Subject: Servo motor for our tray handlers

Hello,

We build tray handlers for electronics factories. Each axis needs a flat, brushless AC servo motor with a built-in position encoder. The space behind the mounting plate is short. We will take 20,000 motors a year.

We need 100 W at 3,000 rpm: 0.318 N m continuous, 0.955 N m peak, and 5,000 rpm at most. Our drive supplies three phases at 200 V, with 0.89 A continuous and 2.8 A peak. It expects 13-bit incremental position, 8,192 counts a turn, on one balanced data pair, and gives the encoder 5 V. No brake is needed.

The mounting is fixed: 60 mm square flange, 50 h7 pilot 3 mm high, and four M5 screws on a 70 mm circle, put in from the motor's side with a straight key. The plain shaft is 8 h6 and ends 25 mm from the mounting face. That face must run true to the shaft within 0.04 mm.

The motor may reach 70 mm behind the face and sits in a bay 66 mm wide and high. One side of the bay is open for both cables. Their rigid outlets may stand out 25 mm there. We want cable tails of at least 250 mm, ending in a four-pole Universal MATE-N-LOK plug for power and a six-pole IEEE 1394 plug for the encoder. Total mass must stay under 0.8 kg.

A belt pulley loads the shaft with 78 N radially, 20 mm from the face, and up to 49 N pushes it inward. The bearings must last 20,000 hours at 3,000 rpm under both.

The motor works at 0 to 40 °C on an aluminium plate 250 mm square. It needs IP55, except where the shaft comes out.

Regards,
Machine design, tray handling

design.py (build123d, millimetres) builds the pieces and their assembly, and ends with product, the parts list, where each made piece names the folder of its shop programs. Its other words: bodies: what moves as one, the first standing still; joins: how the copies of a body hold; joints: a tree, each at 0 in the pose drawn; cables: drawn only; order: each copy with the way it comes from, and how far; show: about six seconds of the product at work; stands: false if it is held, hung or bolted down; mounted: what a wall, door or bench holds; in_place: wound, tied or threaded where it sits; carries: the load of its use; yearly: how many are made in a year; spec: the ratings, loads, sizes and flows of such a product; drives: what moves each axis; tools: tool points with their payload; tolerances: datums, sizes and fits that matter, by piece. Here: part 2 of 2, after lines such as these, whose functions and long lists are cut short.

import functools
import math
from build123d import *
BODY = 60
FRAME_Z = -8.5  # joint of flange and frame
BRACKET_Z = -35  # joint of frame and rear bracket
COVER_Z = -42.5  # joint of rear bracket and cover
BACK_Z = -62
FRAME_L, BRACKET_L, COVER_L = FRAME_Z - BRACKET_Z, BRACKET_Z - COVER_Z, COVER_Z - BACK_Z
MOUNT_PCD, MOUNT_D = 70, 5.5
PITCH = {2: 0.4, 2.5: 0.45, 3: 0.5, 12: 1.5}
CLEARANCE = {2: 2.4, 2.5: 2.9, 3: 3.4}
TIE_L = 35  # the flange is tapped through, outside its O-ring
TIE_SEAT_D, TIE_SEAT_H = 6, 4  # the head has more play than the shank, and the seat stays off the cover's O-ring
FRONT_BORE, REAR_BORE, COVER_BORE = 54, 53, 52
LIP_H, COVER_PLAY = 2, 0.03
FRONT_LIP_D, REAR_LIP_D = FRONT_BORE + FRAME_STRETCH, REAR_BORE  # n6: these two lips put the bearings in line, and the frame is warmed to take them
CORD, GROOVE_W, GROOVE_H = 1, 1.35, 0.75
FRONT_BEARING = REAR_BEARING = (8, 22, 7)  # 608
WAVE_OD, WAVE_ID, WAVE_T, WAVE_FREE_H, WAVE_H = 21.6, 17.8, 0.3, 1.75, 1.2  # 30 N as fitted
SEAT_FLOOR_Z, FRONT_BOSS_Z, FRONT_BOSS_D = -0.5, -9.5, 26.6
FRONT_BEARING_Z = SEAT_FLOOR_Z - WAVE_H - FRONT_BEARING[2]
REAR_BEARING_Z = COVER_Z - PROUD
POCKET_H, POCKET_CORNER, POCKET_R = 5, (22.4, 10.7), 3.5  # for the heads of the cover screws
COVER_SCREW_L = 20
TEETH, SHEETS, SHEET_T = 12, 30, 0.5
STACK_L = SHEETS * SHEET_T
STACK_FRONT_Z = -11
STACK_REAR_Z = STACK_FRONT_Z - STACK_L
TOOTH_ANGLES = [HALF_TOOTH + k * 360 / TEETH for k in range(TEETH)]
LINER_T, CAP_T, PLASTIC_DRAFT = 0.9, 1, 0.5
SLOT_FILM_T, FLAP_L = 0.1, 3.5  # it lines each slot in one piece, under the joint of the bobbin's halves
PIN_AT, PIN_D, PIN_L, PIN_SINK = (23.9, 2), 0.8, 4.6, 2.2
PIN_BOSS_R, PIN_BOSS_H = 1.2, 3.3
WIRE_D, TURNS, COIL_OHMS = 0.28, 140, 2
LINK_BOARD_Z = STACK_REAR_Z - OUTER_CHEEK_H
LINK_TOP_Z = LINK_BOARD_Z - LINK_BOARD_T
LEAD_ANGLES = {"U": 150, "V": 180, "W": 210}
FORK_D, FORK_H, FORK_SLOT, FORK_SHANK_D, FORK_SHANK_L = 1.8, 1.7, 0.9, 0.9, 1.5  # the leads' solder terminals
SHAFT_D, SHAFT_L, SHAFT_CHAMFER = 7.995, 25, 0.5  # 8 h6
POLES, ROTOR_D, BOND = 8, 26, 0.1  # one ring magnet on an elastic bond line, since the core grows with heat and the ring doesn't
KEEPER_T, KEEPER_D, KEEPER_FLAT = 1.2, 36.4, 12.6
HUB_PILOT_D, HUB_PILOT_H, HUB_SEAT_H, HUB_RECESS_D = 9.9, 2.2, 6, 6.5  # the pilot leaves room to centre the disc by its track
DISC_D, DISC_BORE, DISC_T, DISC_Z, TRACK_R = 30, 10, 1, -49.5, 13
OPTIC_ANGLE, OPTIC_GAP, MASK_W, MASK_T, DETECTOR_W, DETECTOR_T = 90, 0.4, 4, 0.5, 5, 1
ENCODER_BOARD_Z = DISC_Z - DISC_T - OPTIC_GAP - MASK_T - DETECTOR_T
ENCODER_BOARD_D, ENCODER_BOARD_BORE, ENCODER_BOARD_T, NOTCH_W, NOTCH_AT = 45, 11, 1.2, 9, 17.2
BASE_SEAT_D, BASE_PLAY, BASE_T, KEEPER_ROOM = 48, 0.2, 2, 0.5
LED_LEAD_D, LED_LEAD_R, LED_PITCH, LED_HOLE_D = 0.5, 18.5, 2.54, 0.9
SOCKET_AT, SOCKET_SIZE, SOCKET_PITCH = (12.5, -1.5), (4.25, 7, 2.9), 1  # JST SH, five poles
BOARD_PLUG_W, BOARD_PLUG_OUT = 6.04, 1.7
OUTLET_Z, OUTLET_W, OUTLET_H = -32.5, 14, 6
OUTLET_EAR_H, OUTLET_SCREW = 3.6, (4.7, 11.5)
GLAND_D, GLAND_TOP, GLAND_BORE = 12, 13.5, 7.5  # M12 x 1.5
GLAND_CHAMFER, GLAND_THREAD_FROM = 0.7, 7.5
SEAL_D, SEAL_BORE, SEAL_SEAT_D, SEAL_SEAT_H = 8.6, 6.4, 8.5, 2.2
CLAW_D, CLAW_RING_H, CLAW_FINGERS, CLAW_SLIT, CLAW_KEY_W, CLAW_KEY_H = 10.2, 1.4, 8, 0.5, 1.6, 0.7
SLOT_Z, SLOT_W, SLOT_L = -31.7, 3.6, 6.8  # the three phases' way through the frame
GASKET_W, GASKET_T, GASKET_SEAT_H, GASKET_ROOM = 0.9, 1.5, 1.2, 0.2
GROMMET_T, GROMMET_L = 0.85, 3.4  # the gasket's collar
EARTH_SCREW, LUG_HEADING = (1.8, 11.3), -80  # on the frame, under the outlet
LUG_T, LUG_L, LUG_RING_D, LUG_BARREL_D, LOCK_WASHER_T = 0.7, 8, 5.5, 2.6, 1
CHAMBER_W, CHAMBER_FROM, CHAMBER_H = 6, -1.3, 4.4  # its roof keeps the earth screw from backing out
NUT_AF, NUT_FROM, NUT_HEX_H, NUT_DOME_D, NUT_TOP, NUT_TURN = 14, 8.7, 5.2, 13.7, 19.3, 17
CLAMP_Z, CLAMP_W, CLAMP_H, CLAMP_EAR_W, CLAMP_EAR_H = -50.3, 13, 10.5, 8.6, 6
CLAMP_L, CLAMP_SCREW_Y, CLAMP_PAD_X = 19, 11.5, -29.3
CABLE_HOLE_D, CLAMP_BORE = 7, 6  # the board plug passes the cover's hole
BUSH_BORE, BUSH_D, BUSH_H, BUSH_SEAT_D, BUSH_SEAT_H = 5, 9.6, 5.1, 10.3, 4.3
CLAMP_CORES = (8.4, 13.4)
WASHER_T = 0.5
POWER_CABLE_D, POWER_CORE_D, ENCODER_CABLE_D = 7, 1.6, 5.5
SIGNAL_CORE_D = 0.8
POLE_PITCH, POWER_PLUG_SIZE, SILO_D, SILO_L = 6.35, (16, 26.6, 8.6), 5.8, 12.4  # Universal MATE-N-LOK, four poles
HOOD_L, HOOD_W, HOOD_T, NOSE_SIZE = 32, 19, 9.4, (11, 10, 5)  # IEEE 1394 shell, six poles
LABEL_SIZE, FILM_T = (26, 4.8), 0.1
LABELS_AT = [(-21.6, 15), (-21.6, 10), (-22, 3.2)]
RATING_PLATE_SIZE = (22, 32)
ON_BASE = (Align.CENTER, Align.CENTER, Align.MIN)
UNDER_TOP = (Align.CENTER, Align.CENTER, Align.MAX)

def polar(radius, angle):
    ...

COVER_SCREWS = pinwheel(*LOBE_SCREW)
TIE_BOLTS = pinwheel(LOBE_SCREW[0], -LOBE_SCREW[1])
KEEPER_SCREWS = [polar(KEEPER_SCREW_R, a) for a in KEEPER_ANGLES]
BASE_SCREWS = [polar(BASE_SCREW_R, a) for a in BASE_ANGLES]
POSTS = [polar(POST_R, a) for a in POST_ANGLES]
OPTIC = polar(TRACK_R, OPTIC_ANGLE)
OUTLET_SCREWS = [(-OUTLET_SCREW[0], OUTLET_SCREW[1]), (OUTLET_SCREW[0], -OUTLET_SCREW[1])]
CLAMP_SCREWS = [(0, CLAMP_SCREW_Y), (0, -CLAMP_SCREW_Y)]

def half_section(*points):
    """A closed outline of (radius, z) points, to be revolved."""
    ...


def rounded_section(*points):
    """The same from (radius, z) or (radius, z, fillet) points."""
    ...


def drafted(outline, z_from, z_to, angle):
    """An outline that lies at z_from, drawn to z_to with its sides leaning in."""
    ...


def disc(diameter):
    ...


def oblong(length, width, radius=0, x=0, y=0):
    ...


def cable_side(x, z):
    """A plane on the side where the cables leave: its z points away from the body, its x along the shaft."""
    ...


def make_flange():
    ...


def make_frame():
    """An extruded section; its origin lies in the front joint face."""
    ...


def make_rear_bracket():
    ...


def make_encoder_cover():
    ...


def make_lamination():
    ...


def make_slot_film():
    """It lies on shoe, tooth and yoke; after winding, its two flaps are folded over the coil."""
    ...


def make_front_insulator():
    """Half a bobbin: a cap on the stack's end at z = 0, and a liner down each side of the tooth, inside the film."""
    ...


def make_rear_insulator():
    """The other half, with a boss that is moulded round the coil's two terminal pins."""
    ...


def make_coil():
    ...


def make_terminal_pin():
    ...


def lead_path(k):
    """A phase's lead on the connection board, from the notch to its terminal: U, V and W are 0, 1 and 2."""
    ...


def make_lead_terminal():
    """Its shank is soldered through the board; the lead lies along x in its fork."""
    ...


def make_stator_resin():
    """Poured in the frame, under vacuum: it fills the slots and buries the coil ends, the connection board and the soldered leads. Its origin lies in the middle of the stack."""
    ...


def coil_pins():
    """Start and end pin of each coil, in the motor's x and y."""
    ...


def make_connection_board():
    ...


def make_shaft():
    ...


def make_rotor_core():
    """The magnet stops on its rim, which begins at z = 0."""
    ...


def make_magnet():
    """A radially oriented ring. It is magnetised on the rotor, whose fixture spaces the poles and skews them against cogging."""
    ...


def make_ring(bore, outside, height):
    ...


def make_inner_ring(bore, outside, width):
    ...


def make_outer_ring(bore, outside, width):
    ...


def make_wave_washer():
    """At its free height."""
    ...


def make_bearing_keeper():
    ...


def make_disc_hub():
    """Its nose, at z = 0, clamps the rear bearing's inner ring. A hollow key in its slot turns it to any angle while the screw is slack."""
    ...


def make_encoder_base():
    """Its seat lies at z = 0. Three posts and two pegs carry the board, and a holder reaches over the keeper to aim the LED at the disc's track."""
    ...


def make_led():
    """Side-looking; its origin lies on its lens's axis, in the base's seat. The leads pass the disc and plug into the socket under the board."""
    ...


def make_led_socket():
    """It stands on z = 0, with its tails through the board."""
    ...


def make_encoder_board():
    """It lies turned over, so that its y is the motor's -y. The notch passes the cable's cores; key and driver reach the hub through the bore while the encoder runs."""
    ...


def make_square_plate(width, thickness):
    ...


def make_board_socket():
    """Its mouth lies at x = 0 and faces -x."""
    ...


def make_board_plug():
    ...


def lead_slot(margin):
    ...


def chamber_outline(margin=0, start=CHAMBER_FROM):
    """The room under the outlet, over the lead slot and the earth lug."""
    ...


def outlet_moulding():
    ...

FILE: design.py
def make_power_outlet():
    r = GLAND_D / 2
    with BuildPart() as outlet:
        add(outlet_moulding())
        revolve(half_section((r, OUTLET_H), (r + 1, OUTLET_H), (r + 1, GLAND_TOP), (r - GLAND_CHAMFER, GLAND_TOP), (r, GLAND_TOP - GLAND_CHAMFER)), Axis.Z, mode=Mode.SUBTRACT)
    return outlet.part


def make_outlet_gasket():
    """It seals round the lead slot and the earth lug; its collar lines the slot as a grommet."""
    with BuildPart() as gasket:
        extrude(chamber_outline(GASKET_W), amount=GASKET_T)
        extrude(chamber_outline(start=CHAMBER_FROM + CHAMBER_W / 2), amount=GASKET_T, mode=Mode.SUBTRACT)
        with BuildSketch():
            add(lead_slot(0))
            with Locations((SLOT_Z - OUTLET_Z - SLOT_W / 3, 0)):  # ties the collar to the rim
                Rectangle(2 * SLOT_W / 3, SLOT_L)
        extrude(amount=GASKET_T)
        extrude(lead_slot(0), amount=-GROMMET_L)
        extrude(lead_slot(-GROMMET_T), amount=GROMMET_L, both=True, mode=Mode.SUBTRACT)
    return gasket.part


NUT_THREAD_TO, CONE_FROM, CONE_TO, CONE_TIP_D = GLAND_TOP + 1.2, NUT_TOP - 3.5, NUT_TOP - 1.5, 8.8


def make_gland_nut():
    with BuildPart() as nut:
        with BuildSketch(Plane.XY.offset(NUT_FROM)):
            RegularPolygon(NUT_AF / 2, 6, major_radius=False, rotation=90 + NUT_TURN)
        extrude(amount=NUT_HEX_H)
        revolve(rounded_section((0, NUT_FROM), (NUT_DOME_D / 2, NUT_FROM), (NUT_DOME_D / 2, NUT_TOP, 2.6), (0, NUT_TOP)), Axis.Z)
        revolve(half_section((0, NUT_FROM), (GLAND_D / 2, NUT_FROM), (GLAND_D / 2, NUT_THREAD_TO), (CLAW_D / 2, CONE_FROM), (CONE_TIP_D / 2, CONE_TO), (GLAND_BORE / 2, CONE_TO),
                             (GLAND_BORE / 2, NUT_TOP), (0, NUT_TOP)), Axis.Z, mode=Mode.SUBTRACT)
    return nut.part


def make_gland_claw():
    """As the nut's cone has closed its fingers on the seal."""
    with BuildPart() as claw:
        with Locations((0, 0, GLAND_TOP)):
            Box(CLAW_KEY_W - 0.2, CLAW_D, CLAW_KEY_H - 0.1, align=UNDER_TOP)
            Cylinder(SEAL_D / 2, CLAW_KEY_H, align=UNDER_TOP, mode=Mode.SUBTRACT)
        revolve(half_section((SEAL_D / 2, GLAND_TOP), (CLAW_D / 2, GLAND_TOP), (CLAW_D / 2, CONE_FROM), (CONE_TIP_D / 2, CONE_TO), (GLAND_BORE / 2, CONE_TO), (SEAL_D / 2, CONE_FROM)), Axis.Z)
        with Locations((0, 0, GLAND_TOP + CLAW_RING_H)), PolarLocations(CLAW_D / 2, CLAW_FINGERS):
            Box(CLAW_D / 2, CLAW_SLIT, NUT_TOP, align=ON_BASE, mode=Mode.SUBTRACT)
    return claw.part


def make_gland_seal():
    """As the fingers have squeezed it into the cable's jacket; its foot is tight in the neck."""
    foot = GLAND_TOP - SEAL_SEAT_H
    with BuildPart() as seal:
        revolve(half_section((POWER_CABLE_D / 2, foot), (SEAL_D / 2, foot), (SEAL_D / 2, CONE_FROM), (GLAND_BORE / 2 + 0.25, CONE_TO), (SEAL_BORE / 2, CONE_TO), (SEAL_BORE / 2, GLAND_TOP + CLAW_RING_H)), Axis.Z)
    return seal.part


def make_cable_clamp():
    with BuildSketch() as ears:
        SlotCenterToCenter(2 * CLAMP_SCREW_Y, CLAMP_EAR_W, rotation=90)
    with BuildPart() as clamp:
        add(drafted(oblong(CLAMP_W, CLAMP_L, 2.2), 0, CLAMP_H, 2 * PLASTIC_DRAFT))
        fillet(clamp.edges().group_by(Axis.Z)[-1], 1.6)
        add(drafted(ears.sketch, 0, CLAMP_EAR_H, 2 * PLASTIC_DRAFT))
        with Locations(*CLAMP_SCREWS):
            add(drafted(disc(6.6), CLAMP_H, CLAMP_EAR_H, 2 * PLASTIC_DRAFT), mode=Mode.SUBTRACT)
            add(drafted(disc(CLEARANCE[2.5] + 0.1), 0, CLAMP_EAR_H, PLASTIC_DRAFT), mode=Mode.SUBTRACT)
        with GridLocations(*CLAMP_CORES, 2, 2):  # cored out from below
            add(drafted(disc(2.2), 0, CLAMP_H - 2.5, PLASTIC_DRAFT), mode=Mode.SUBTRACT)
        add(drafted(disc(BUSH_SEAT_D), 0, BUSH_SEAT_H, 2 * PLASTIC_DRAFT), mode=Mode.SUBTRACT)
        add(drafted(disc(CLAMP_BORE + 0.1), BUSH_SEAT_H, CLAMP_H, PLASTIC_DRAFT), mode=Mode.SUBTRACT)
    return clamp.part


def make_cable_bush():
    """Narrower than the cable and longer than its seat: the clamp squeezes it onto the cover and into the jacket."""
    return make_ring(BUSH_BORE, BUSH_D, BUSH_H)


# ---------------------------------------------------------------- Plugs; each has its cable entry at x = 0 and points to +x

POLES_AT = [(k - 1.5) * POLE_PITCH for k in range(4)]  # U, V, W and earth
CONTACT_D, CONTACT_X = 3.2, 6


def make_power_plug():
    length, width, thick = POWER_PLUG_SIZE
    edge = width / 2
    latch = [(4.8, edge + 1.7), (6, edge + 1.2), (11.5, edge + 1.2), (11.5, edge), (13.5, edge), (13.5, edge + 1.2), (19, edge + 1.2), (19, edge + 0.1), (21.7, edge + 0.1), (23, edge + 1.2), (23, edge + 2.9),
             (6.6, edge + 2.9), (5.6, edge + 3.5), (4.8, edge + 3.3)]
    with BuildPart() as plug:
        with Locations((length / 2, 0, 0)):
            Box(length, width, thick)
        with BuildSketch(Plane.YZ.offset(length)):
            with Locations(*[(y, 0) for y in POLES_AT]):
                Circle(SILO_D / 2)
            with Locations((POLES_AT[0] - SILO_D / 2, 0), (POLES_AT[-1] + SILO_D / 2, 0)):  # flats key the plug
                Rectangle(0.8, SILO_D, mode=Mode.SUBTRACT)
        extrude(amount=SILO_L)
        with BuildSketch():
            Polygon(*latch, align=None)
            mirror(about=Plane.XZ)
        extrude(amount=thick / 2, both=True)
        with BuildSketch(Plane.XZ):  # finger grips
            Polygon((0, thick / 2), (5.5, thick / 2), (2.3, thick / 2 + 1), (2.3, thick / 2 + 2.2), (0, thick / 2 + 2.2), align=None)
            mirror(about=Plane.XZ)
        extrude(amount=POLE_PITCH, both=True)
        with Locations(*[Location((0, y, 0), (0, 90, 0)) for y in POLES_AT]):
            Cylinder(CONTACT_D / 2, length + SILO_L, align=ON_BASE, mode=Mode.SUBTRACT)
            with Locations((0, 0, length)):
                Cylinder(SILO_D / 2 - 0.8, SILO_L, align=ON_BASE, mode=Mode.SUBTRACT)
    return plug.part


def make_power_contact():
    with BuildPart() as contact:
        revolve(rounded_section((0, 4), (POWER_CORE_D / 2 + 0.1, 4), (POWER_CORE_D / 2 + 0.1, 0), (CONTACT_D / 2, 0), (CONTACT_D / 2, 10), (1.05, 11), (1.05, 21, 0.9), (0, 21)), Axis.Z)
    return contact.part


def make_encoder_plug():
    edge, waist, button_t = HOOD_W / 2, 6.5, HOOD_T - 2
    side = [(0, waist), (7.6, waist), (13, waist - 0.7), (16.6, waist + 0.7), (16.6, edge), (27.8, edge), (28.4, edge - 0.8), (HOOD_L, edge - 0.8)]
    button = [(8, waist + 0.4), (13.2, waist - 0.1), (16.6, waist + 1.2), (16.6, waist + 2.3), (13.5, waist + 1.1), (9, waist + 2), (8, waist + 1.8)]
    with BuildPart() as hood:
        with BuildSketch():
            Polygon(*[(x, -y) for x, y in side], *side[::-1], align=None)
        extrude(amount=HOOD_T / 2, both=True)
        with BuildSketch():  # the latch buttons spring from the shoulders
            Polygon(*button[::-1], align=None)
            with Locations(*[(9.4 + 0.9 * k, waist + 1.85 - 0.18 * k) for k in range(5)]):  # ribs
                Circle(0.28)
            mirror(about=Plane.XZ)
        extrude(amount=button_t / 2, both=True)
        for way in (-1, 1):
            with Locations((HOOD_L + 2.2, way * (edge - 1.8), 0)):  # latch tip beside the nose
                Box(4.4, 2, 4)
            with Locations((24.3, way * edge, 0)):  # window of the catch that shuts the hood
                Box(2, 3, button_t, mode=Mode.SUBTRACT)
            with Locations((3.5, way * waist, 0)):  # the same at the cable's end
                Box(1.4, 1.6, button_t, mode=Mode.SUBTRACT)
            with Locations((22.5, 0, way * HOOD_T / 2)):  # sunk panel
                Box(9, 13, 0.5, mode=Mode.SUBTRACT)
        with Locations(Location((0, 0, 0), (0, 90, 0))):
            Cylinder(ENCODER_CABLE_D / 2 + 0.2, 8, align=ON_BASE, mode=Mode.SUBTRACT)
    return hood.part


def nose_outline(inset):
    """The shell's section, with two corners cut off as its key."""
    y, z, key = NOSE_SIZE[1] / 2 - inset, NOSE_SIZE[2] / 2 - inset, 1.3
    with BuildSketch(Plane.YZ.offset(HOOD_L)) as sketch:
        Polygon((-y, -z), (y - key, -z), (y, key - z), (y, z - key), (y - key, z), (-y, z), align=None)
    return sketch.sketch


def make_encoder_plug_shell():
    with BuildPart() as shell:
        extrude(nose_outline(0), amount=NOSE_SIZE[0] - 1.5)
        extrude(nose_outline(0.3), amount=NOSE_SIZE[0], mode=Mode.SUBTRACT)
        with Locations((HOOD_L + 4, 1.5)):  # the socket's detent drops into this hole
            Hole(0.4)
        with Locations((HOOD_L + NOSE_SIZE[0] - 1.5, -1)):  # notch for the insert's key
            Box(2, 0.8, 2 * NOSE_SIZE[2], mode=Mode.SUBTRACT)
    return shell.part


def make_encoder_plug_insert():
    with BuildPart() as insert:
        extrude(nose_outline(0.3), amount=NOSE_SIZE[0])
        with Locations((HOOD_L + NOSE_SIZE[0], 0, 0)):
            Box(12, 6, 1.7, mode=Mode.SUBTRACT)
    return insert.part


SLEEVE_L, SLEEVE_STEP, SLEEVE_BEND, SLEEVE_WALL = 24, 12, 2.4, 0.5


def make_shrink_sleeve():
    """It lies along +z, on the jacket as far as the step, and then on the four cores."""
    rows = [(0, 0, POWER_CABLE_D), (SLEEVE_STEP, 0, POWER_CABLE_D), (SLEEVE_STEP + 4, SLEEVE_BEND / 3, 4.4), (SLEEVE_L, SLEEVE_BEND, 4.4)]
    with BuildPart() as sleeve:
        for wall, mode in ((SLEEVE_WALL, Mode.ADD), (0, Mode.SUBTRACT)):
            for z, x, d in rows:
                with BuildSketch(Plane.XY.offset(z)):
                    with Locations((x, 0)):
                        Circle(d / 2 + wall)
            loft(ruled=True, mode=mode)
    return sleeve.part


# ---------------------------------------------------------------- Standard parts

PAN_HEADS = {2: (4, 1.6), 2.2: (4.2, 1.8), 2.5: (5, 2.1), 3: (5.6, 2.4)}


def make_pan_screw(size, length):
    head, height = PAN_HEADS[size]
    with BuildPart() as screw:
        revolve(rounded_section((0, -length), (size * 0.38, -length), (size / 2, size * 0.12 - length), (size / 2, 0), (head / 2, 0), (head / 2, height, height * 0.55), (0, height)), Axis.Z)
        with Locations((0, 0, height)), PolarLocations(0, 2, angular_range=180):
            Box(head * 0.52, size * 0.22, height * 0.6, align=UNDER_TOP, mode=Mode.SUBTRACT)
    return screw.part


def make_tie_bolt():
    with BuildPart() as bolt:
        revolve(half_section((0, -TIE_L), (1.15, -TIE_L), (1.5, 0.35 - TIE_L), (1.5, 0), (2.75, 0), (2.75, 2.7), (2.5, 3), (0, 3)), Axis.Z)
        with BuildSketch(Plane.XY.offset(3)):
            RegularPolygon(1.25, 6, major_radius=False)
        extrude(amount=-1.65, mode=Mode.SUBTRACT)
    return bolt.part


def make_o_ring(bore):
    with BuildPart() as ring:
        Torus((bore + CORD) / 2, CORD / 2)
    return ring.part


def make_earth_lug():
    barrel_l = LUG_L / 2
    with BuildPart() as lug:
        with BuildSketch():
            Circle(LUG_RING_D / 2)
            with Locations(((LUG_L - barrel_l + 0.5) / 2, 0)):
                Rectangle(LUG_L - barrel_l + 0.5, LUG_BARREL_D - 0.4)
            Circle(3.2 / 2, mode=Mode.SUBTRACT)
        extrude(amount=LUG_T)
        with BuildSketch(Plane.YZ.offset(LUG_L)):
            with Locations((0, LUG_BARREL_D / 2 + 0.05)):
                Circle(LUG_BARREL_D / 2)
                Circle(POWER_CORE_D / 2, mode=Mode.SUBTRACT)
        extrude(amount=-barrel_l)
    return lug.part


def make_film(length, width):
    with BuildPart() as film:
        extrude(oblong(length, width, 0.8), amount=FILM_T)
    return film.part


# ---------------------------------------------------------------- Places

MOTOR = Plane((0, 0, BODY / 2), x_dir=(0, 1, 0), z_dir=(1, 0, 0)).location
OUTLET = MOTOR * cable_side(-BODY / 2, OUTLET_Z).location
CLAMP = MOTOR * cable_side(CLAMP_PAD_X, CLAMP_Z).location
POWER_PLUG = Location((-26.6, 42.4, 15)) * Rot(Z=184) * Rot(Y=-12) * Rot(X=126)
ENCODER_PLUG = Location((-65.7, -53.9, 23.9)) * Rot(Z=115.5) * Rot(Y=22.5) * Rot(X=-39)
SLEEVE = Plane((16.9, 26.1, 14), x_dir=(-0.62, -0.78, 0), z_dir=(-0.78, 0.62, 0)).location


def on_axis(z, angle=0):
    return MOTOR * Location((0, 0, z), (0, 0, angle))


def facing_front(xy, z):
    return MOTOR * Location((*xy, z))


def facing_rear(xy, z):
    return MOTOR * Location((*xy, z), (180, 0, 0))


STACK_MID_Z = STACK_FRONT_Z - STACK_L / 2
BOARD_TOP_Z = ENCODER_BOARD_Z - ENCODER_BOARD_T
SOCKET = facing_rear(SOCKET_AT, BOARD_TOP_Z) * Rot(Z=-90)
EARTH = OUTLET * Location(EARTH_SCREW)
LUG = EARTH * Rot(Z=LUG_HEADING)
FORKS = [MOTOR * Plane(path @ 1 + (0, 0, LINK_TOP_Z), x_dir=path % 1, z_dir=(0, 0, -1)).location for path in map(lead_path, range(len(LEAD_ANGLES)))]

if __name__ == "__main__":
    lamination, coil, pin, terminal = make_lamination(), make_coil(), make_terminal_pin(), make_lead_terminal()
    film, front_insulator, rear_insulator = make_slot_film(), make_front_insulator(), make_rear_insulator()
    tie_bolt, contact, label, washer = make_tie_bolt(), make_power_contact(), make_film(*LABEL_SIZE), make_ring(2.7, 6, WASHER_T)
    cover_screw, small_screw, board_screw = make_pan_screw(3, COVER_SCREW_L), make_pan_screw(2.5, 6), make_pan_screw(2.2, 8)
    clamp_screw, outlet_screw = make_pan_screw(2.5, 10), make_pan_screw(2, 6)
    assembly = Compound(children=[
        MOTOR * make_flange(),  # Flange-1
        on_axis(FRAME_Z) * make_frame(),  # Frame-1
        on_axis(BRACKET_Z) * make_rear_bracket(),  # Rear bracket-1
        on_axis(COVER_Z) * make_encoder_cover(),  # Encoder cover-1
        on_axis(FRAME_Z - GROOVE_H / 2) * make_o_ring(FRONT_BORE),  # Flange O-ring-1
        on_axis(BRACKET_Z + GROOVE_H / 2) * make_o_ring(REAR_BORE),  # Bracket O-ring-1
        on_axis(COVER_Z - GROOVE_H / 2) * make_o_ring(COVER_BORE),  # Cover O-ring-1
        *[facing_rear(xy, COVER_Z + TIE_SEAT_H) * tie_bolt for xy in TIE_BOLTS],  # Tie bolt
        *[facing_rear(xy, BACK_Z + POCKET_H) * cover_screw for xy in COVER_SCREWS],  # Cover screw
        *[on_axis(STACK_REAR_Z + k * SHEET_T, a) * lamination for a in TOOTH_ANGLES for k in range(SHEETS)],  # Lamination
        *[on_axis(STACK_MID_Z, a) * Rot(X=turn) * film for a in TOOTH_ANGLES for turn in (0, 180)],  # Slot film
        *[on_axis(STACK_FRONT_Z, a) * front_insulator for a in TOOTH_ANGLES],  # Front insulator
        *[on_axis(STACK_REAR_Z, a) * Rot(X=180) * rear_insulator for a in TOOTH_ANGLES],  # Rear insulator
        *[facing_rear(xy, STACK_REAR_Z - PIN_BOSS_H + PIN_SINK) * pin for pair in coil_pins() for xy in pair],  # Terminal pin
        *[on_axis(STACK_MID_Z, a) * coil for a in TOOTH_ANGLES],  # Coil
        facing_rear((0, 0), LINK_BOARD_Z) * make_connection_board(),  # Connection board-1
        *[place * terminal for place in FORKS],  # Lead terminal
        on_axis(STACK_MID_Z) * make_stator_resin(),  # Stator resin-1
        MOTOR * make_shaft(),  # Shaft-1
        on_axis(STACK_FRONT_Z) * make_rotor_core(),  # Rotor core-1
        on_axis(STACK_REAR_Z) * make_magnet(),  # Magnet-1
        on_axis(SEAT_FLOOR_Z - (WAVE_H + WAVE_FREE_H) / 2) * make_wave_washer(),  # Wave washer-1
        on_axis(FRONT_BEARING_Z) * make_inner_ring(*FRONT_BEARING),  # Front bearing inner ring-1
        on_axis(FRONT_BEARING_Z) * make_outer_ring(*FRONT_BEARING),  # Front bearing outer ring-1
        on_axis(REAR_BEARING_Z) * make_inner_ring(*REAR_BEARING),  # Rear bearing inner ring-1
        on_axis(REAR_BEARING_Z) * make_outer_ring(*REAR_BEARING),  # Rear bearing outer ring-1
        on_axis(REAR_BEARING_Z - KEEPER_T) * make_bearing_keeper(),  # Bearing keeper-1
        *[facing_rear(xy, REAR_BEARING_Z - KEEPER_T) * small_screw for xy in KEEPER_SCREWS],  # Keeper screw
        LUG * make_earth_lug(),  # Earth lug-1
        EARTH * Pos(Z=LUG_T) * make_ring(3.1, 5.6, LOCK_WASHER_T),  # Earth washer-1
        EARTH * Pos(Z=LUG_T + LOCK_WASHER_T) * make_pan_screw(3, 6),  # Earth screw-1
        on_axis(COVER_Z) * make_encoder_base(),  # Encoder base-1
        facing_front(OPTIC, COVER_Z) * make_led(),  # Encoder LED-1
        *[facing_rear(xy, COVER_Z - BASE_T) * small_screw for xy in BASE_SCREWS],  # Base screw
        on_axis(REAR_BEARING_Z) * make_disc_hub(),  # Disc hub-1
        on_axis(DISC_Z - DISC_T) * make_ring(DISC_BORE, DISC_D, DISC_T),  # Code disc-1
        facing_rear((0, 0), REAR_BEARING_Z - HUB_SEAT_H) * make_pan_screw(3, 8),  # Hub screw-1
        facing_rear((0, 0), ENCODER_BOARD_Z) * make_encoder_board(),  # Encoder board-1
        facing_front(OPTIC, ENCODER_BOARD_Z) * make_square_plate(DETECTOR_W, DETECTOR_T),  # Photo detector-1
        facing_front(OPTIC, ENCODER_BOARD_Z + DETECTOR_T) * make_square_plate(MASK_W, MASK_T),  # Encoder mask-1
        facing_front((0, LED_LEAD_R), ENCODER_BOARD_Z) * make_led_socket(),  # LED socket-1
        *[facing_rear(xy, BOARD_TOP_Z) * board_screw for xy in POSTS],  # Board screw
        SOCKET * make_board_socket(),  # Board socket-1
        SOCKET * make_board_plug(),  # Board plug-1
        OUTLET * make_outlet_gasket(),  # Outlet gasket-1
        OUTLET * make_power_outlet(),  # Power outlet-1
        *[OUTLET * Location((x, y, OUTLET_EAR_H)) * outlet_screw for x, y in OUTLET_SCREWS],  # Outlet screw
        OUTLET * make_gland_seal(),  # Gland seal-1
        OUTLET * make_gland_claw(),  # Gland claw-1
        OUTLET * make_gland_nut(),  # Gland nut-1
        CLAMP * make_cable_bush(),  # Cable bush-1
        CLAMP * make_cable_clamp(),  # Cable clamp-1
        *[CLAMP * Location((x, y, CLAMP_EAR_H)) * washer for x, y in CLAMP_SCREWS],  # Clamp washer
        *[CLAMP * Location((x, y, CLAMP_EAR_H + WASHER_T)) * clamp_screw for x, y in CLAMP_SCREWS],  # Clamp screw
        SLEEVE * make_shrink_sleeve(),  # Shrink sleeve-1
        POWER_PLUG * make_power_plug(),  # Power plug-1
        *[POWER_PLUG * Location((CONTACT_X, y, 0), (0, 90, 0)) * contact for y in POLES_AT],  # Power plug contact
        ENCODER_PLUG * make_encoder_plug(),  # Encoder plug-1
        ENCODER_PLUG * make_encoder_plug_shell(),  # Encoder plug shell-1
        ENCODER_PLUG * make_encoder_plug_insert(),  # Encoder plug insert-1
        *[Location((x, y, BODY)) * label for x, y in LABELS_AT],  # Label
        Location((FRAME_Z - FRAME_L / 2, BODY / 2, BODY / 2), (-90, 0, 0)) * make_film(*RATING_PLATE_SIZE),  # Rating plate-1
    ])


# ---------------------------------------------------------------- Cables


def spot(place, *point):
    return (place * Location(point)).position


def cable(d, finish, points, start=None, end=None):
    """A cable through these points, which leaves each in the direction from the one before to the one after."""
    points = [Vector(p) for p in points]
    steps = [(b - a).normalized() for a, b in zip(points, points[1:])]
    ways = [start or steps[0], *[(a + b).normalized() for a, b in zip(steps, steps[1:])], end or steps[-1]]
    return {"d": d, "finish": finish, "through": [["stator", [round(v, 2) for v in p], [round(v, 3) for v in Vector(w)]] for p, w in zip(points, ways)]}


JACKET_END = 9  # inside the power outlet
POWER_RUN = [(-28.6, -67.5, 33), (-18.1, -79.3, 38), (-2.7, -87.3, 43), (17.9, -92.6, 46), (32.5, -93.2, 47), (46, -89.1, 46), (54.8, -79.1, 43), (60, -62, 36), (59.8, -43.7, 29), (54.9, -24.8, 23), (45.7, -7, 18), (34.5, 8.1, 15)]
ENCODER_RUN = [(-43.2, -51.7, 27), (-32.9, -60.2, 22), (-19.8, -64.2, 17), (-3.6, -64, 11), (17.9, -58.9, 5), (36.9, -54.9, 4), (49.6, -54.4, 9), (55.2, -60.7, 17), (52.6, -70.7, 25), (44, -80.6, 31), (33.2, -87.6, 34),
               (16, -93.7, 35), (-1.1, -94.9, 34), (-18.1, -91.7, 33), (-33.7, -85.6, 31), (-47.3, -76.5, 29), (-58.2, -64.7, 27)]
CORE_FINISHES = ["red plastic", "white plastic", "blue plastic", "green plastic"]  # U, V, W, earth

SIGNAL_FINISHES = ["red plastic", "black plastic", "light blue plastic", "white plastic", "green plastic"]  # 5 V, 0 V, data, data inverted, shield
LEAD_Z = LINK_TOP_Z - POWER_CORE_D / 2 - 0.05
IN_JACKET = [(-0.3, 1.4), (-1.2, 0), (-0.3, -1.4), (1.2, 0)]
EARTH_RUN = [(3.5, 1.6, 1.7), (3, -0.2, 3.4), (2, -0.4, 6)]  # from the lug, past the grommet and up the outlet's neck
LOOP_RISE = [(-23, 0, -51.4), (-20.2, -0.3, -53.9), (-16.8, -1.6, -56), (-12.7, -4.9, -56.4)]  # the encoder's cores, from the jacket through the board's notch
LOOP_ANGLES = (225, 255, 285, 315)  # and round its bore: long enough to plug them in with the cover lifted off
INWARD, UPWARD = (0, 1, 0), (0, 0, 1)


def power_cables():
    yield cable(POWER_CABLE_D, "black plastic", [spot(OUTLET, 0, 0, JACKET_END), spot(OUTLET, 0, 0, NUT_TOP), spot(OUTLET, 0, 0, NUT_TOP + 3), *POWER_RUN, spot(SLEEVE, 0, 0, -2), spot(SLEEVE, 0, 0, 0), spot(SLEEVE, 0, 0, SLEEVE_STEP - 0.5)])
    slot, runs = SLOT_Z - OUTLET_Z, []
    for path in map(lead_path, range(len(LEAD_ANGLES))):
        y = (path @ 0).Y
        runs.append([spot(OUTLET, slot, y, GASKET_T + 1), spot(OUTLET, slot - 0.1, y, -GROMMET_L), *[spot(MOTOR, *(path @ t + (0, 0, LEAD_Z))) for t in (0, 0.3, 0.6, 0.85, 1)]])
    runs.append([*[spot(OUTLET, *point) for point in EARTH_RUN[::-1]], *[spot(LUG, x, 0, LUG_BARREL_D / 2) for x in (LUG_L, LUG_L - 3)]])
    in_sleeve = [(1, 1), (1, -1), (-1, -1), (-1, 1)]
    for k, finish in enumerate(CORE_FINISHES):
        u, v = [side * POWER_CORE_D / 2 for side in in_sleeve[k]]
        yield cable(POWER_CORE_D, finish, [spot(OUTLET, *IN_JACKET[k], JACKET_END), *runs[k]], start=INWARD)
        outside = [spot(SLEEVE, u, v, SLEEVE_STEP - 0.5), spot(SLEEVE, u + SLEEVE_BEND / 3, v, SLEEVE_STEP + 4), spot(SLEEVE, u + SLEEVE_BEND, v, SLEEVE_L), spot(POWER_PLUG, -1, POLES_AT[k], 0), spot(POWER_PLUG, 2, POLES_AT[k], 0), spot(POWER_PLUG, CONTACT_X + 3.5, POLES_AT[k], 0)]
        yield cable(POWER_CORE_D, finish, outside)


def encoder_cables():
    wall = -3  # the jacket ends in the cover's wall
    yield cable(ENCODER_CABLE_D, "black rubber", [spot(CLAMP, 0, 0, wall), spot(CLAMP, 0, 0, CLAMP_H - 3), spot(CLAMP, 0.1, 0, CLAMP_H), *ENCODER_RUN, spot(ENCODER_PLUG, -2, 0, 0), spot(ENCODER_PLUG, 1, 0, 0), spot(ENCODER_PLUG, 7.5, 0, 0)])
    for k, finish in enumerate(SIGNAL_FINISHES):
        out = (2 - k) * SOCKET_PITCH
        rise = [spot(MOTOR, x + 0.13 * y * out, y - 0.87 * out, z) for x, y, z in LOOP_RISE]
        loop = [spot(MOTOR, *polar(SOCKET_AT[0] + out, angle), LOOP_RISE[-1][2]) for angle in LOOP_ANGLES]
        yield cable(SIGNAL_CORE_D, finish, [spot(CLAMP, -0.5, -0.85 * out, wall), *rise, *loop, spot(SOCKET, -BOARD_PLUG_OUT, out, SOCKET_SIZE[2] / 2)], start=INWARD, end=UPWARD)


# ---------------------------------------------------------------- Product


def copies(name, count, first=1):
    return [f"{name}-{k}" for k in range(first, first + count)]


def made(folder, material, finish, **more):
    return {"folder": folder, "material": material, "finish": finish, **more}


def bought(name, material, finish, grams, **more):
    return {"bought": name, "material": material, "finish": finish, "grams": grams, **more}


def put(names, way=None, travel=None):
    return {"put": [names] if isinstance(names, str) else names, **({"from": way, "travel": travel} if way else {})}


def gland_thread(male, start, end):
    return [{"male": male, "d": GLAND_D, "pitch": PITCH[GLAND_D], "from": [0, 0, start], "to": [0, 0, end]}]


FRONT, REAR, SIDE, FAR_SIDE, ABOVE = [1, 0, 0], [-1, 0, 0], [0, -1, 0], [0, 1, 0], [0, 0, 1]
STACKS = [copies("Lamination", SHEETS, 1 + k * SHEETS) for k in range(TEETH)]
TERMINALS, CONTACTS = copies("Lead terminal", len(LEAD_ANGLES)), copies("Power plug contact", 4)
LOCKED = [("Hub screw-1", "Shaft-1"), *[(screw, "Rear bracket-1") for screw in (*copies("Keeper screw", 3), *copies("Base screw", 3), "Outlet screw-1")], ("Outlet screw-2", "Frame-1"),
          *[(screw, "Encoder cover-1") for screw in copies("Clamp screw", 2)]]
POWER_PLUG_NAME = "plug Universal MATE-N-LOK 350779, 4 poles, 600 V 15 A, with crimp pins"
ENCODER_PLUG_NAME = "latching encoder plug IEEE 1394, 6 poles, shielded, 5 V"
GLAND_NAME = "cable gland kit M12 x 1.5: dome nut, clamping claw and seal, cable 7 mm, nylon"


def segment_joins(k):
    front, rear = f"Front insulator-{k + 1}", f"Rear insulator-{k + 1}"
    yield from ([a, b, "glue"] for a, b in zip(STACKS[k], STACKS[k][1:]))  # the sheet's bonding varnish
    yield from ([f"Coil-{k + 1}", "Stator resin-1", "glue"], [front, "Stator resin-1", "glue"], [rear, "Stator resin-1", "glue"], [STACKS[k][-1], "Stator resin-1", "glue"])
    yield from ([sheet, "Frame-1", "glue"] for sheet in STACKS[k])  # the frame is shrunk onto the whole ring of segments, over a film of adhesive
    yield from ([film, "Stator resin-1", "glue"] for film in copies("Slot film", 2, 1 + 2 * k))
    for pin in copies("Terminal pin", 2, 1 + 2 * k):
        yield from ([rear, pin, "overmould"], [pin, f"Coil-{k + 1}", "solder"], [pin, "Connection board-1", "solder"])


def segment_steps(k):
    yield {"group": f"bobbin {k + 1}", "steps": [put(copies("Terminal pin", 2, 1 + 2 * k)), put(f"Rear insulator-{k + 1}", FRONT, 6)]}  # moulded round the pins, not pushed on
    yield {"group": f"segment {k + 1}", "steps": [put(STACKS[k][0]), *[put(sheet, FRONT, 2) for sheet in STACKS[k][1:]], put(copies("Slot film", 2, 1 + 2 * k), FRONT, 16),
                                                   put(f"Front insulator-{k + 1}", FRONT, 10), put(f"@bobbin {k + 1}", REAR, 10), {"put": [f"Coil-{k + 1}"], "in_place": "wound"}]}


product = {
    "name": "AC servo motor, flat, 100 W, 60 mm flange",
    "yearly": 20000,
    "pieces": {
        "Flange": made("flange", "aluminium A380", "black paint"),
        "Frame": made("frame", "aluminium 6063-T6", "black paint"),
        "Rear bracket": made("rear_bracket", "aluminium A380", "black paint"),
        "Encoder cover": made("encoder_cover", "aluminium A380", "black paint"),
        "Lamination": made("lamination", "electrical steel M400-50A", "grey steel"),
        "Front insulator": made("front_insulator", "PBT-GF30 V0", "white plastic"),
        "Rear insulator": made("rear_insulator", "PBT-GF30 V0", "white plastic"),
        "Connection board": made("connection_board", "FR4", "green"),
        "Shaft": made("shaft", "steel C45", "bright steel"),
        "Rotor core": made("rotor_core", "free-cutting steel 11SMnPb30", "steel"),
        "Bearing keeper": made("bearing_keeper", "spring steel", "grey steel"),
        "Disc hub": made("disc_hub", "aluminium 6061-T6", "aluminium"),
        "Encoder base": made("encoder_base", "PPS-GF40", "beige plastic"),
        "Encoder board": made("encoder_board", "FR4", "green"),
        "Power outlet": made("power_outlet", "PA6-GF30 V0", "black plastic", threads=gland_thread(True, GLAND_THREAD_FROM, GLAND_TOP)),
        "Outlet gasket": made("outlet_gasket", "rubber NBR", "black rubber"),
        "Cable clamp": made("cable_clamp", "PA6-GF30 V0", "black plastic"),
        "Cable bush": made("cable_bush", "rubber NBR", "black rubber"),
        "Coil": bought(f"enamelled copper winding wire {WIRE_D} mm, 7 m for {TURNS} turns, {COIL_OHMS} ohm", "copper", "copper", 4),
        "Slot film": bought(f"slot insulation film, polyester, {SLOT_FILM_T} x {STACK_L:g}, 23 mm off the roll", "PET", "white plastic", 0.05),
        "Terminal pin": bought(f"terminal pin {PIN_D} x {PIN_L}, tinned", "phosphor bronze", "tinned", 0.02),
        "Lead terminal": bought(f"forked solder terminal {FORK_D} x {FORK_H}, shank {FORK_SHANK_D}, tinned", "brass C360", "tinned", 0.03),
        "Stator resin": bought("epoxy potting resin, alumina filled, 2.2 g/cm3, class F", "epoxy", "dark grey plastic", 25),
        "Magnet": bought(f"neodymium ring magnet N42SH, radially oriented, {POLES} poles, {ROTOR_D} x 20.7 x 15, nickel plated", "neodymium", "nickel", 22),
        "Front bearing inner ring": {"bought": "BEARING 608", "grams": 3.5},
        "Front bearing outer ring": {"bought": "BEARING 608", "grams": 8.5},
        "Rear bearing inner ring": {"bought": "BEARING 608", "grams": 3.5},
        "Rear bearing outer ring": {"bought": "BEARING 608", "grams": 8.5},
        "Wave washer": bought("wave spring washer for bearing 608, 21.6 x 17.8 x 0.3, free height 1.75, 30 N at 1.2", "spring steel", "bright steel", 0.28, flexible=True),
        "Flange O-ring": {"bought": f"ORING {FRONT_BORE}x{CORD}", "material": "rubber NBR"},
        "Bracket O-ring": {"bought": f"ORING {REAR_BORE}x{CORD}", "material": "rubber NBR"},
        "Cover O-ring": {"bought": f"ORING {COVER_BORE}x{CORD}", "material": "rubber NBR"},
        "Tie bolt": {"bought": f"ISO4762 M3x{TIE_L}"},
        "Cover screw": {"bought": f"ISO7045 M3x{COVER_SCREW_L}", "finish": "blackened steel"},
        "Keeper screw": {"bought": "ISO7045 M2.5x6"},
        "Base screw": {"bought": "ISO7045 M2.5x6"},
        "Hub screw": {"bought": "ISO7045 M3x8"},
        "Board screw": {"bought": "TAPPING 2.2x8"},
        "Earth screw": {"bought": "ISO7045 M3x6"},
        "Outlet screw": {"bought": "ISO7045 M2x6", "finish": "blackened steel"},
        "Clamp screw": {"bought": "ISO7045 M2.5x10", "finish": "nickel"},
        "Clamp washer": {"bought": "ISO7089 M2.5", "finish": "nickel"},
        "Earth washer": bought("spring lock washer M3, DIN 7980, square section, 3.1 x 5.6 x 1", "spring steel", "zinc steel", 0.1),
        "Earth lug": bought("crimp ring terminal M3, bare, 0.5 mm2", "copper", "tinned", 0.25),
        "Code disc": bought("code disc 30 x 10 x 1, chromed glass, 2048 lines, index and commutation tracks", "glass", "chrome", 1.6),
        "Encoder mask": bought("encoder mask 4 x 4 x 0.5, chromed glass", "glass", "clear", 0.02),
        "Photo detector": bought("optical encoder detector chip, QFN 5 x 5, 3.3 V", "epoxy", "black plastic", 0.07),
        "Encoder LED": bought("infrared LED for encoders, side-looking, collimated point source, 850 nm, 20 mA, leads formed", "epoxy", "clear", 0.1),
        "LED socket": bought("pin socket 1 x 2, 2.54 mm pitch, 4.5 mm high", "PBT", "black plastic", 0.1),
        "Board socket": bought("board socket JST SH, 5 poles, side entry, keyed", "PA6", "white plastic", 0.1),
        "Board plug": bought("crimp plug JST SHR-05V-S, 5 poles, keyed", "PA6", "white plastic", 0.1),
        "Gland nut": bought(GLAND_NAME, "PA6", "black plastic", 0.8, threads=gland_thread(False, NUT_FROM, NUT_THREAD_TO)),
        "Gland claw": bought(GLAND_NAME, "PA6", "black plastic", 0.1),
        "Gland seal": bought(GLAND_NAME, "rubber NBR", "black rubber", 0.3),
        "Shrink sleeve": bought("heat-shrink sleeve 9 to 3 mm, 24 long, polyolefin", "rubber", "black rubber", 0.3),
        "Power plug": bought(POWER_PLUG_NAME, "PA6", "#e6e3d3 plastic", 5),
        "Power plug contact": bought(POWER_PLUG_NAME, "brass C260", "tinned", 0.5),
        "Encoder plug": bought(ENCODER_PLUG_NAME, "PBT", "#7c8382 plastic", 10),  # its mass includes the inner shield and cable clamp
        "Encoder plug shell": bought(ENCODER_PLUG_NAME, "steel", "nickel", 0.45),
        "Encoder plug insert": bought(ENCODER_PLUG_NAME, "PBT", "black plastic", 0.5),
        "Label": bought("self-adhesive label 26 x 4.8, polyester film", "PET", "white plastic", 0.02),
        "Rating plate": bought("self-adhesive rating label 22 x 32, polyester film", "PET", "light grey plastic", 0.1),
    },
    "bodies": {
        "stator": ["Flange-1"],
        "rotor": ["Shaft-1", "Rotor core-1", "Magnet-1", "Front bearing inner ring-1", "Rear bearing inner ring-1", "Disc hub-1", "Code disc-1", "Hub screw-1"],
    },
    "joins": [
        *[join for k in range(TEETH) for join in segment_joins(k)],
        ["Rotor core-1", "Shaft-1", "press"],
        ["Front bearing inner ring-1", "Shaft-1", "press"],
        ["Rear bearing inner ring-1", "Shaft-1", "press"],
        ["Magnet-1", "Rotor core-1", "glue"],  # elastic epoxy of 100% elongation, cured at 120 C, above the rotor's working heat, so that the core never stretches the ring
        *[[terminal, "Connection board-1", "solder"] for terminal in TERMINALS],
        ["Stator resin-1", "Frame-1", "glue"],
        ["Code disc-1", "Disc hub-1", "glue"],
        *[[screw, seat, "glue"] for screw, seat in LOCKED],  # removable thread locker
        ["Encoder LED-1", "Encoder base-1", "glue"],
        ["Encoder LED-1", "LED socket-1", "press"],  # spring contacts, which let go when the board is lifted
        ["LED socket-1", "Encoder board-1", "solder"],
        ["Photo detector-1", "Encoder board-1", "solder"],
        ["Board socket-1", "Encoder board-1", "solder"],
        ["Encoder mask-1", "Photo detector-1", "glue"],
        ["Board plug-1", "Board socket-1", "press"],  # a friction lock that a finger undoes
        *[[label, "Frame-1", "glue"] for label in (*copies("Label", len(LABELS_AT)), "Rating plate-1")],
    ],
    "joints": [{"name": "shaft", "type": "hinge", "on": "stator", "moves": "rotor", "at": [0, 0, BODY / 2], "axis": FRONT}],
    "drives": [{"joint": "shaft", "by": ["Coil-1", "Magnet-1"], "rated": 0.318, "peak": 0.955, "speed": 5000 * 6, "brake": False}],
    "tools": [{"on": "Shaft-1", "at": [20, 0, BODY / 2], "payload_kg": 8}],  # the shaft's rated radial load of 78 N, as a mass
    # Motor supply: from the drive, three phases of 200 V, 0.89 A rated and 2.8 A peak, by the power plug and cable (4 x 0.5 mm2):
    #   U red, V white and W blue to the terminals on the connection board, and from there through four coils each to the star point; earth to the lug on the frame.
    # Encoder supply: from the drive, 5 V, 0.15 A, by the encoder plug and cable to the socket on the encoder board, whose regulator makes 3.3 V for the detector;
    #   the position goes back to the drive's encoder input on the data pair of the same cable.
    # There is no brake and no fan. The drive holds the fuses, limits the current and trips on overload; the machine's stop button opens its contactor.
    # The earth lug's seat and the housing's joint faces are left bare, so that the tie bolts and cover screws earth flange, bracket and cover.
    "cables": [*power_cables(), *encoder_cables()],
    "order": [
        *[step for k in range(TEETH) for step in segment_steps(k)],
        {"group": "link board", "steps": [put("Connection board-1"), put(TERMINALS, REAR, 5)]},
        {"group": "wound stator", "steps": [put("@segment 1"), *[put(f"@segment {k + 1}", REAR, 30) for k in range(1, TEETH)], put("@link board", REAR, 8)]},  # the ring is closed in a round jig
        {"group": "housed stator", "steps": [
            put("Frame-1"),
            put("@wound stator", FRONT, 30),  # into the hot frame, with the board's notch toward its slot
            put("Outlet gasket-1", SIDE, 6),  # once the frame is cold; U, V and W pass its collar and are soldered into their forks from the open rear
            put("Earth lug-1", SIDE, 5),
            put("Earth washer-1", SIDE, 6),
            put("Earth screw-1", SIDE, 10),
            {"put": ["Stator resin-1"], "in_place": "poured"},
        ]},
        {"group": "rotor", "steps": [put("Shaft-1"), put("Rotor core-1", REAR, 40), put("Magnet-1", REAR, 40),  # a jig centres the ring on the journals while it cures; then it is balanced at the core's end faces, and magnetised
                                     put(["Front bearing inner ring-1", "Front bearing outer ring-1"], FRONT, 36)]},
        {"group": "bracket", "steps": [put("Rear bracket-1"), put("Bracket O-ring-1", FRONT, 6)]},
        {"group": "base", "steps": [put("Encoder base-1"), put("Encoder LED-1", FRONT, 14)]},
        {"group": "disc", "steps": [put("Disc hub-1"), put("Code disc-1", REAR, 5)]},  # its track is centred on the hub's bore under a microscope, to 0.005, before the adhesive is cured
        {"group": "board", "steps": [put("Encoder board-1"), put(["Photo detector-1", "LED socket-1"], FRONT, 5), put("Board socket-1", REAR, 5),
                                     put("Encoder mask-1", FRONT, 5)]},  # the mask is set to the peg holes in the same way
        put("Flange-1"),
        put(["Flange O-ring-1", "Wave washer-1"], REAR, 12),
        put("@housed stator", REAR, 10),  # at 100 C, so that its bores take the lips of flange and bracket
        put("@rotor", REAR, 65),
        put("@bracket", REAR, 16),  # before the frame cools below 60 C
        put(copies("Tie bolt", 4), REAR, 42),  # tightened once the frame is cold
        put(["Rear bearing inner ring-1", "Rear bearing outer ring-1"], REAR, 12),
        put("Bearing keeper-1", REAR, 8),
        put(copies("Keeper screw", 3), REAR, 10),
        put("@base", REAR, 8),
        put(copies("Base screw", 3), REAR, 16),
        put("@disc", REAR, 15),
        put("@board", REAR, 8),
        put(copies("Board screw", 3), REAR, 12),
        put("Hub screw-1", REAR, 20),  # direct current holds the rotor; the hub is turned until the encoder, on a test lead, reads zero, and is then tightened
        {"put": ["Board plug-1"], "path": [[0, 0, -4], [-6, 0, 0]]},  # it comes through the cover's hole; bush and clamp are already on its cable
        put("Cover O-ring-1", REAR, 18),
        put("Encoder cover-1", REAR, 20),
        put(copies("Cover screw", 4), REAR, 26),
        put("Cable bush-1", SIDE, 6),
        put("Cable clamp-1", SIDE, 10),
        put(copies("Clamp washer", 2), SIDE, 8),
        put(copies("Clamp screw", 2), SIDE, 18),
        put("Power outlet-1", SIDE, 12),  # outlet and gland are slid on from the cable's free end
        put(copies("Outlet screw", 2), SIDE, 18),
        put(["Gland seal-1", "Gland claw-1", "Gland nut-1"], SIDE, 10),
        put("Rating plate-1", FAR_SIDE, 4),
        *[put(label, ABOVE, 4) for label in copies("Label", len(LABELS_AT))],
        put("Shrink sleeve-1", FAR_SIDE, 30),  # sleeve and plugs are slid, crimped and soldered onto the cables' free ends
        put(["Power plug-1", *CONTACTS], FAR_SIDE, 30),
        put(["Encoder plug-1", "Encoder plug shell-1", "Encoder plug insert-1"], REAR, 30),
    ],
    "show": [{"move": {"shaft": 90}, "seconds": 0.7}, {"move": {"shaft": 180}, "seconds": 0.7}, {"move": {"shaft": 1260}, "seconds": 2.6, "steady": True}, {"move": {"shaft": 0}, "seconds": 2}],
    "carries": [{"on": ["Shaft-1"], "newtons": 78}],
    "stands": False,
    "mounted": ["Flange-1"],
    "tolerances": {
        "Flange": {"features": [{"at": [FRONT_LIP_D / 2, 0, FRAME_Z - LIP_H / 2], "size": "n6"}]},
        "Frame": {"features": [{"at": [FRONT_BORE / 2, 0, -LIP_H], "size": "H7"}, {"at": [REAR_BORE / 2, 0, LIP_H - FRAME_L], "size": "H7"}]},
        "Rear bracket": {"features": [{"at": [REAR_LIP_D / 2, 0, LIP_H / 2], "size": "n6"}]},
    },
    "spec": {
        "grams": 700,  # with both cables
        "volts": 200,
        "watts": 100,
        "ip": 55,  # except where the shaft passes through the flange
        "mates": [["Flange-1", f"PCD {MOUNT_PCD}"]],
        "loads": [{"on": "Shaft-1", "newtons": 78, "way": [0, 0, -1], "at": [20, 0, BODY / 2]}, {"on": "Shaft-1", "newtons": 49, "way": REAR, "at": [SHAFT_L, 0, BODY / 2]}, {"joint": "shaft", "newton_metres": 0.955}],
    },
}
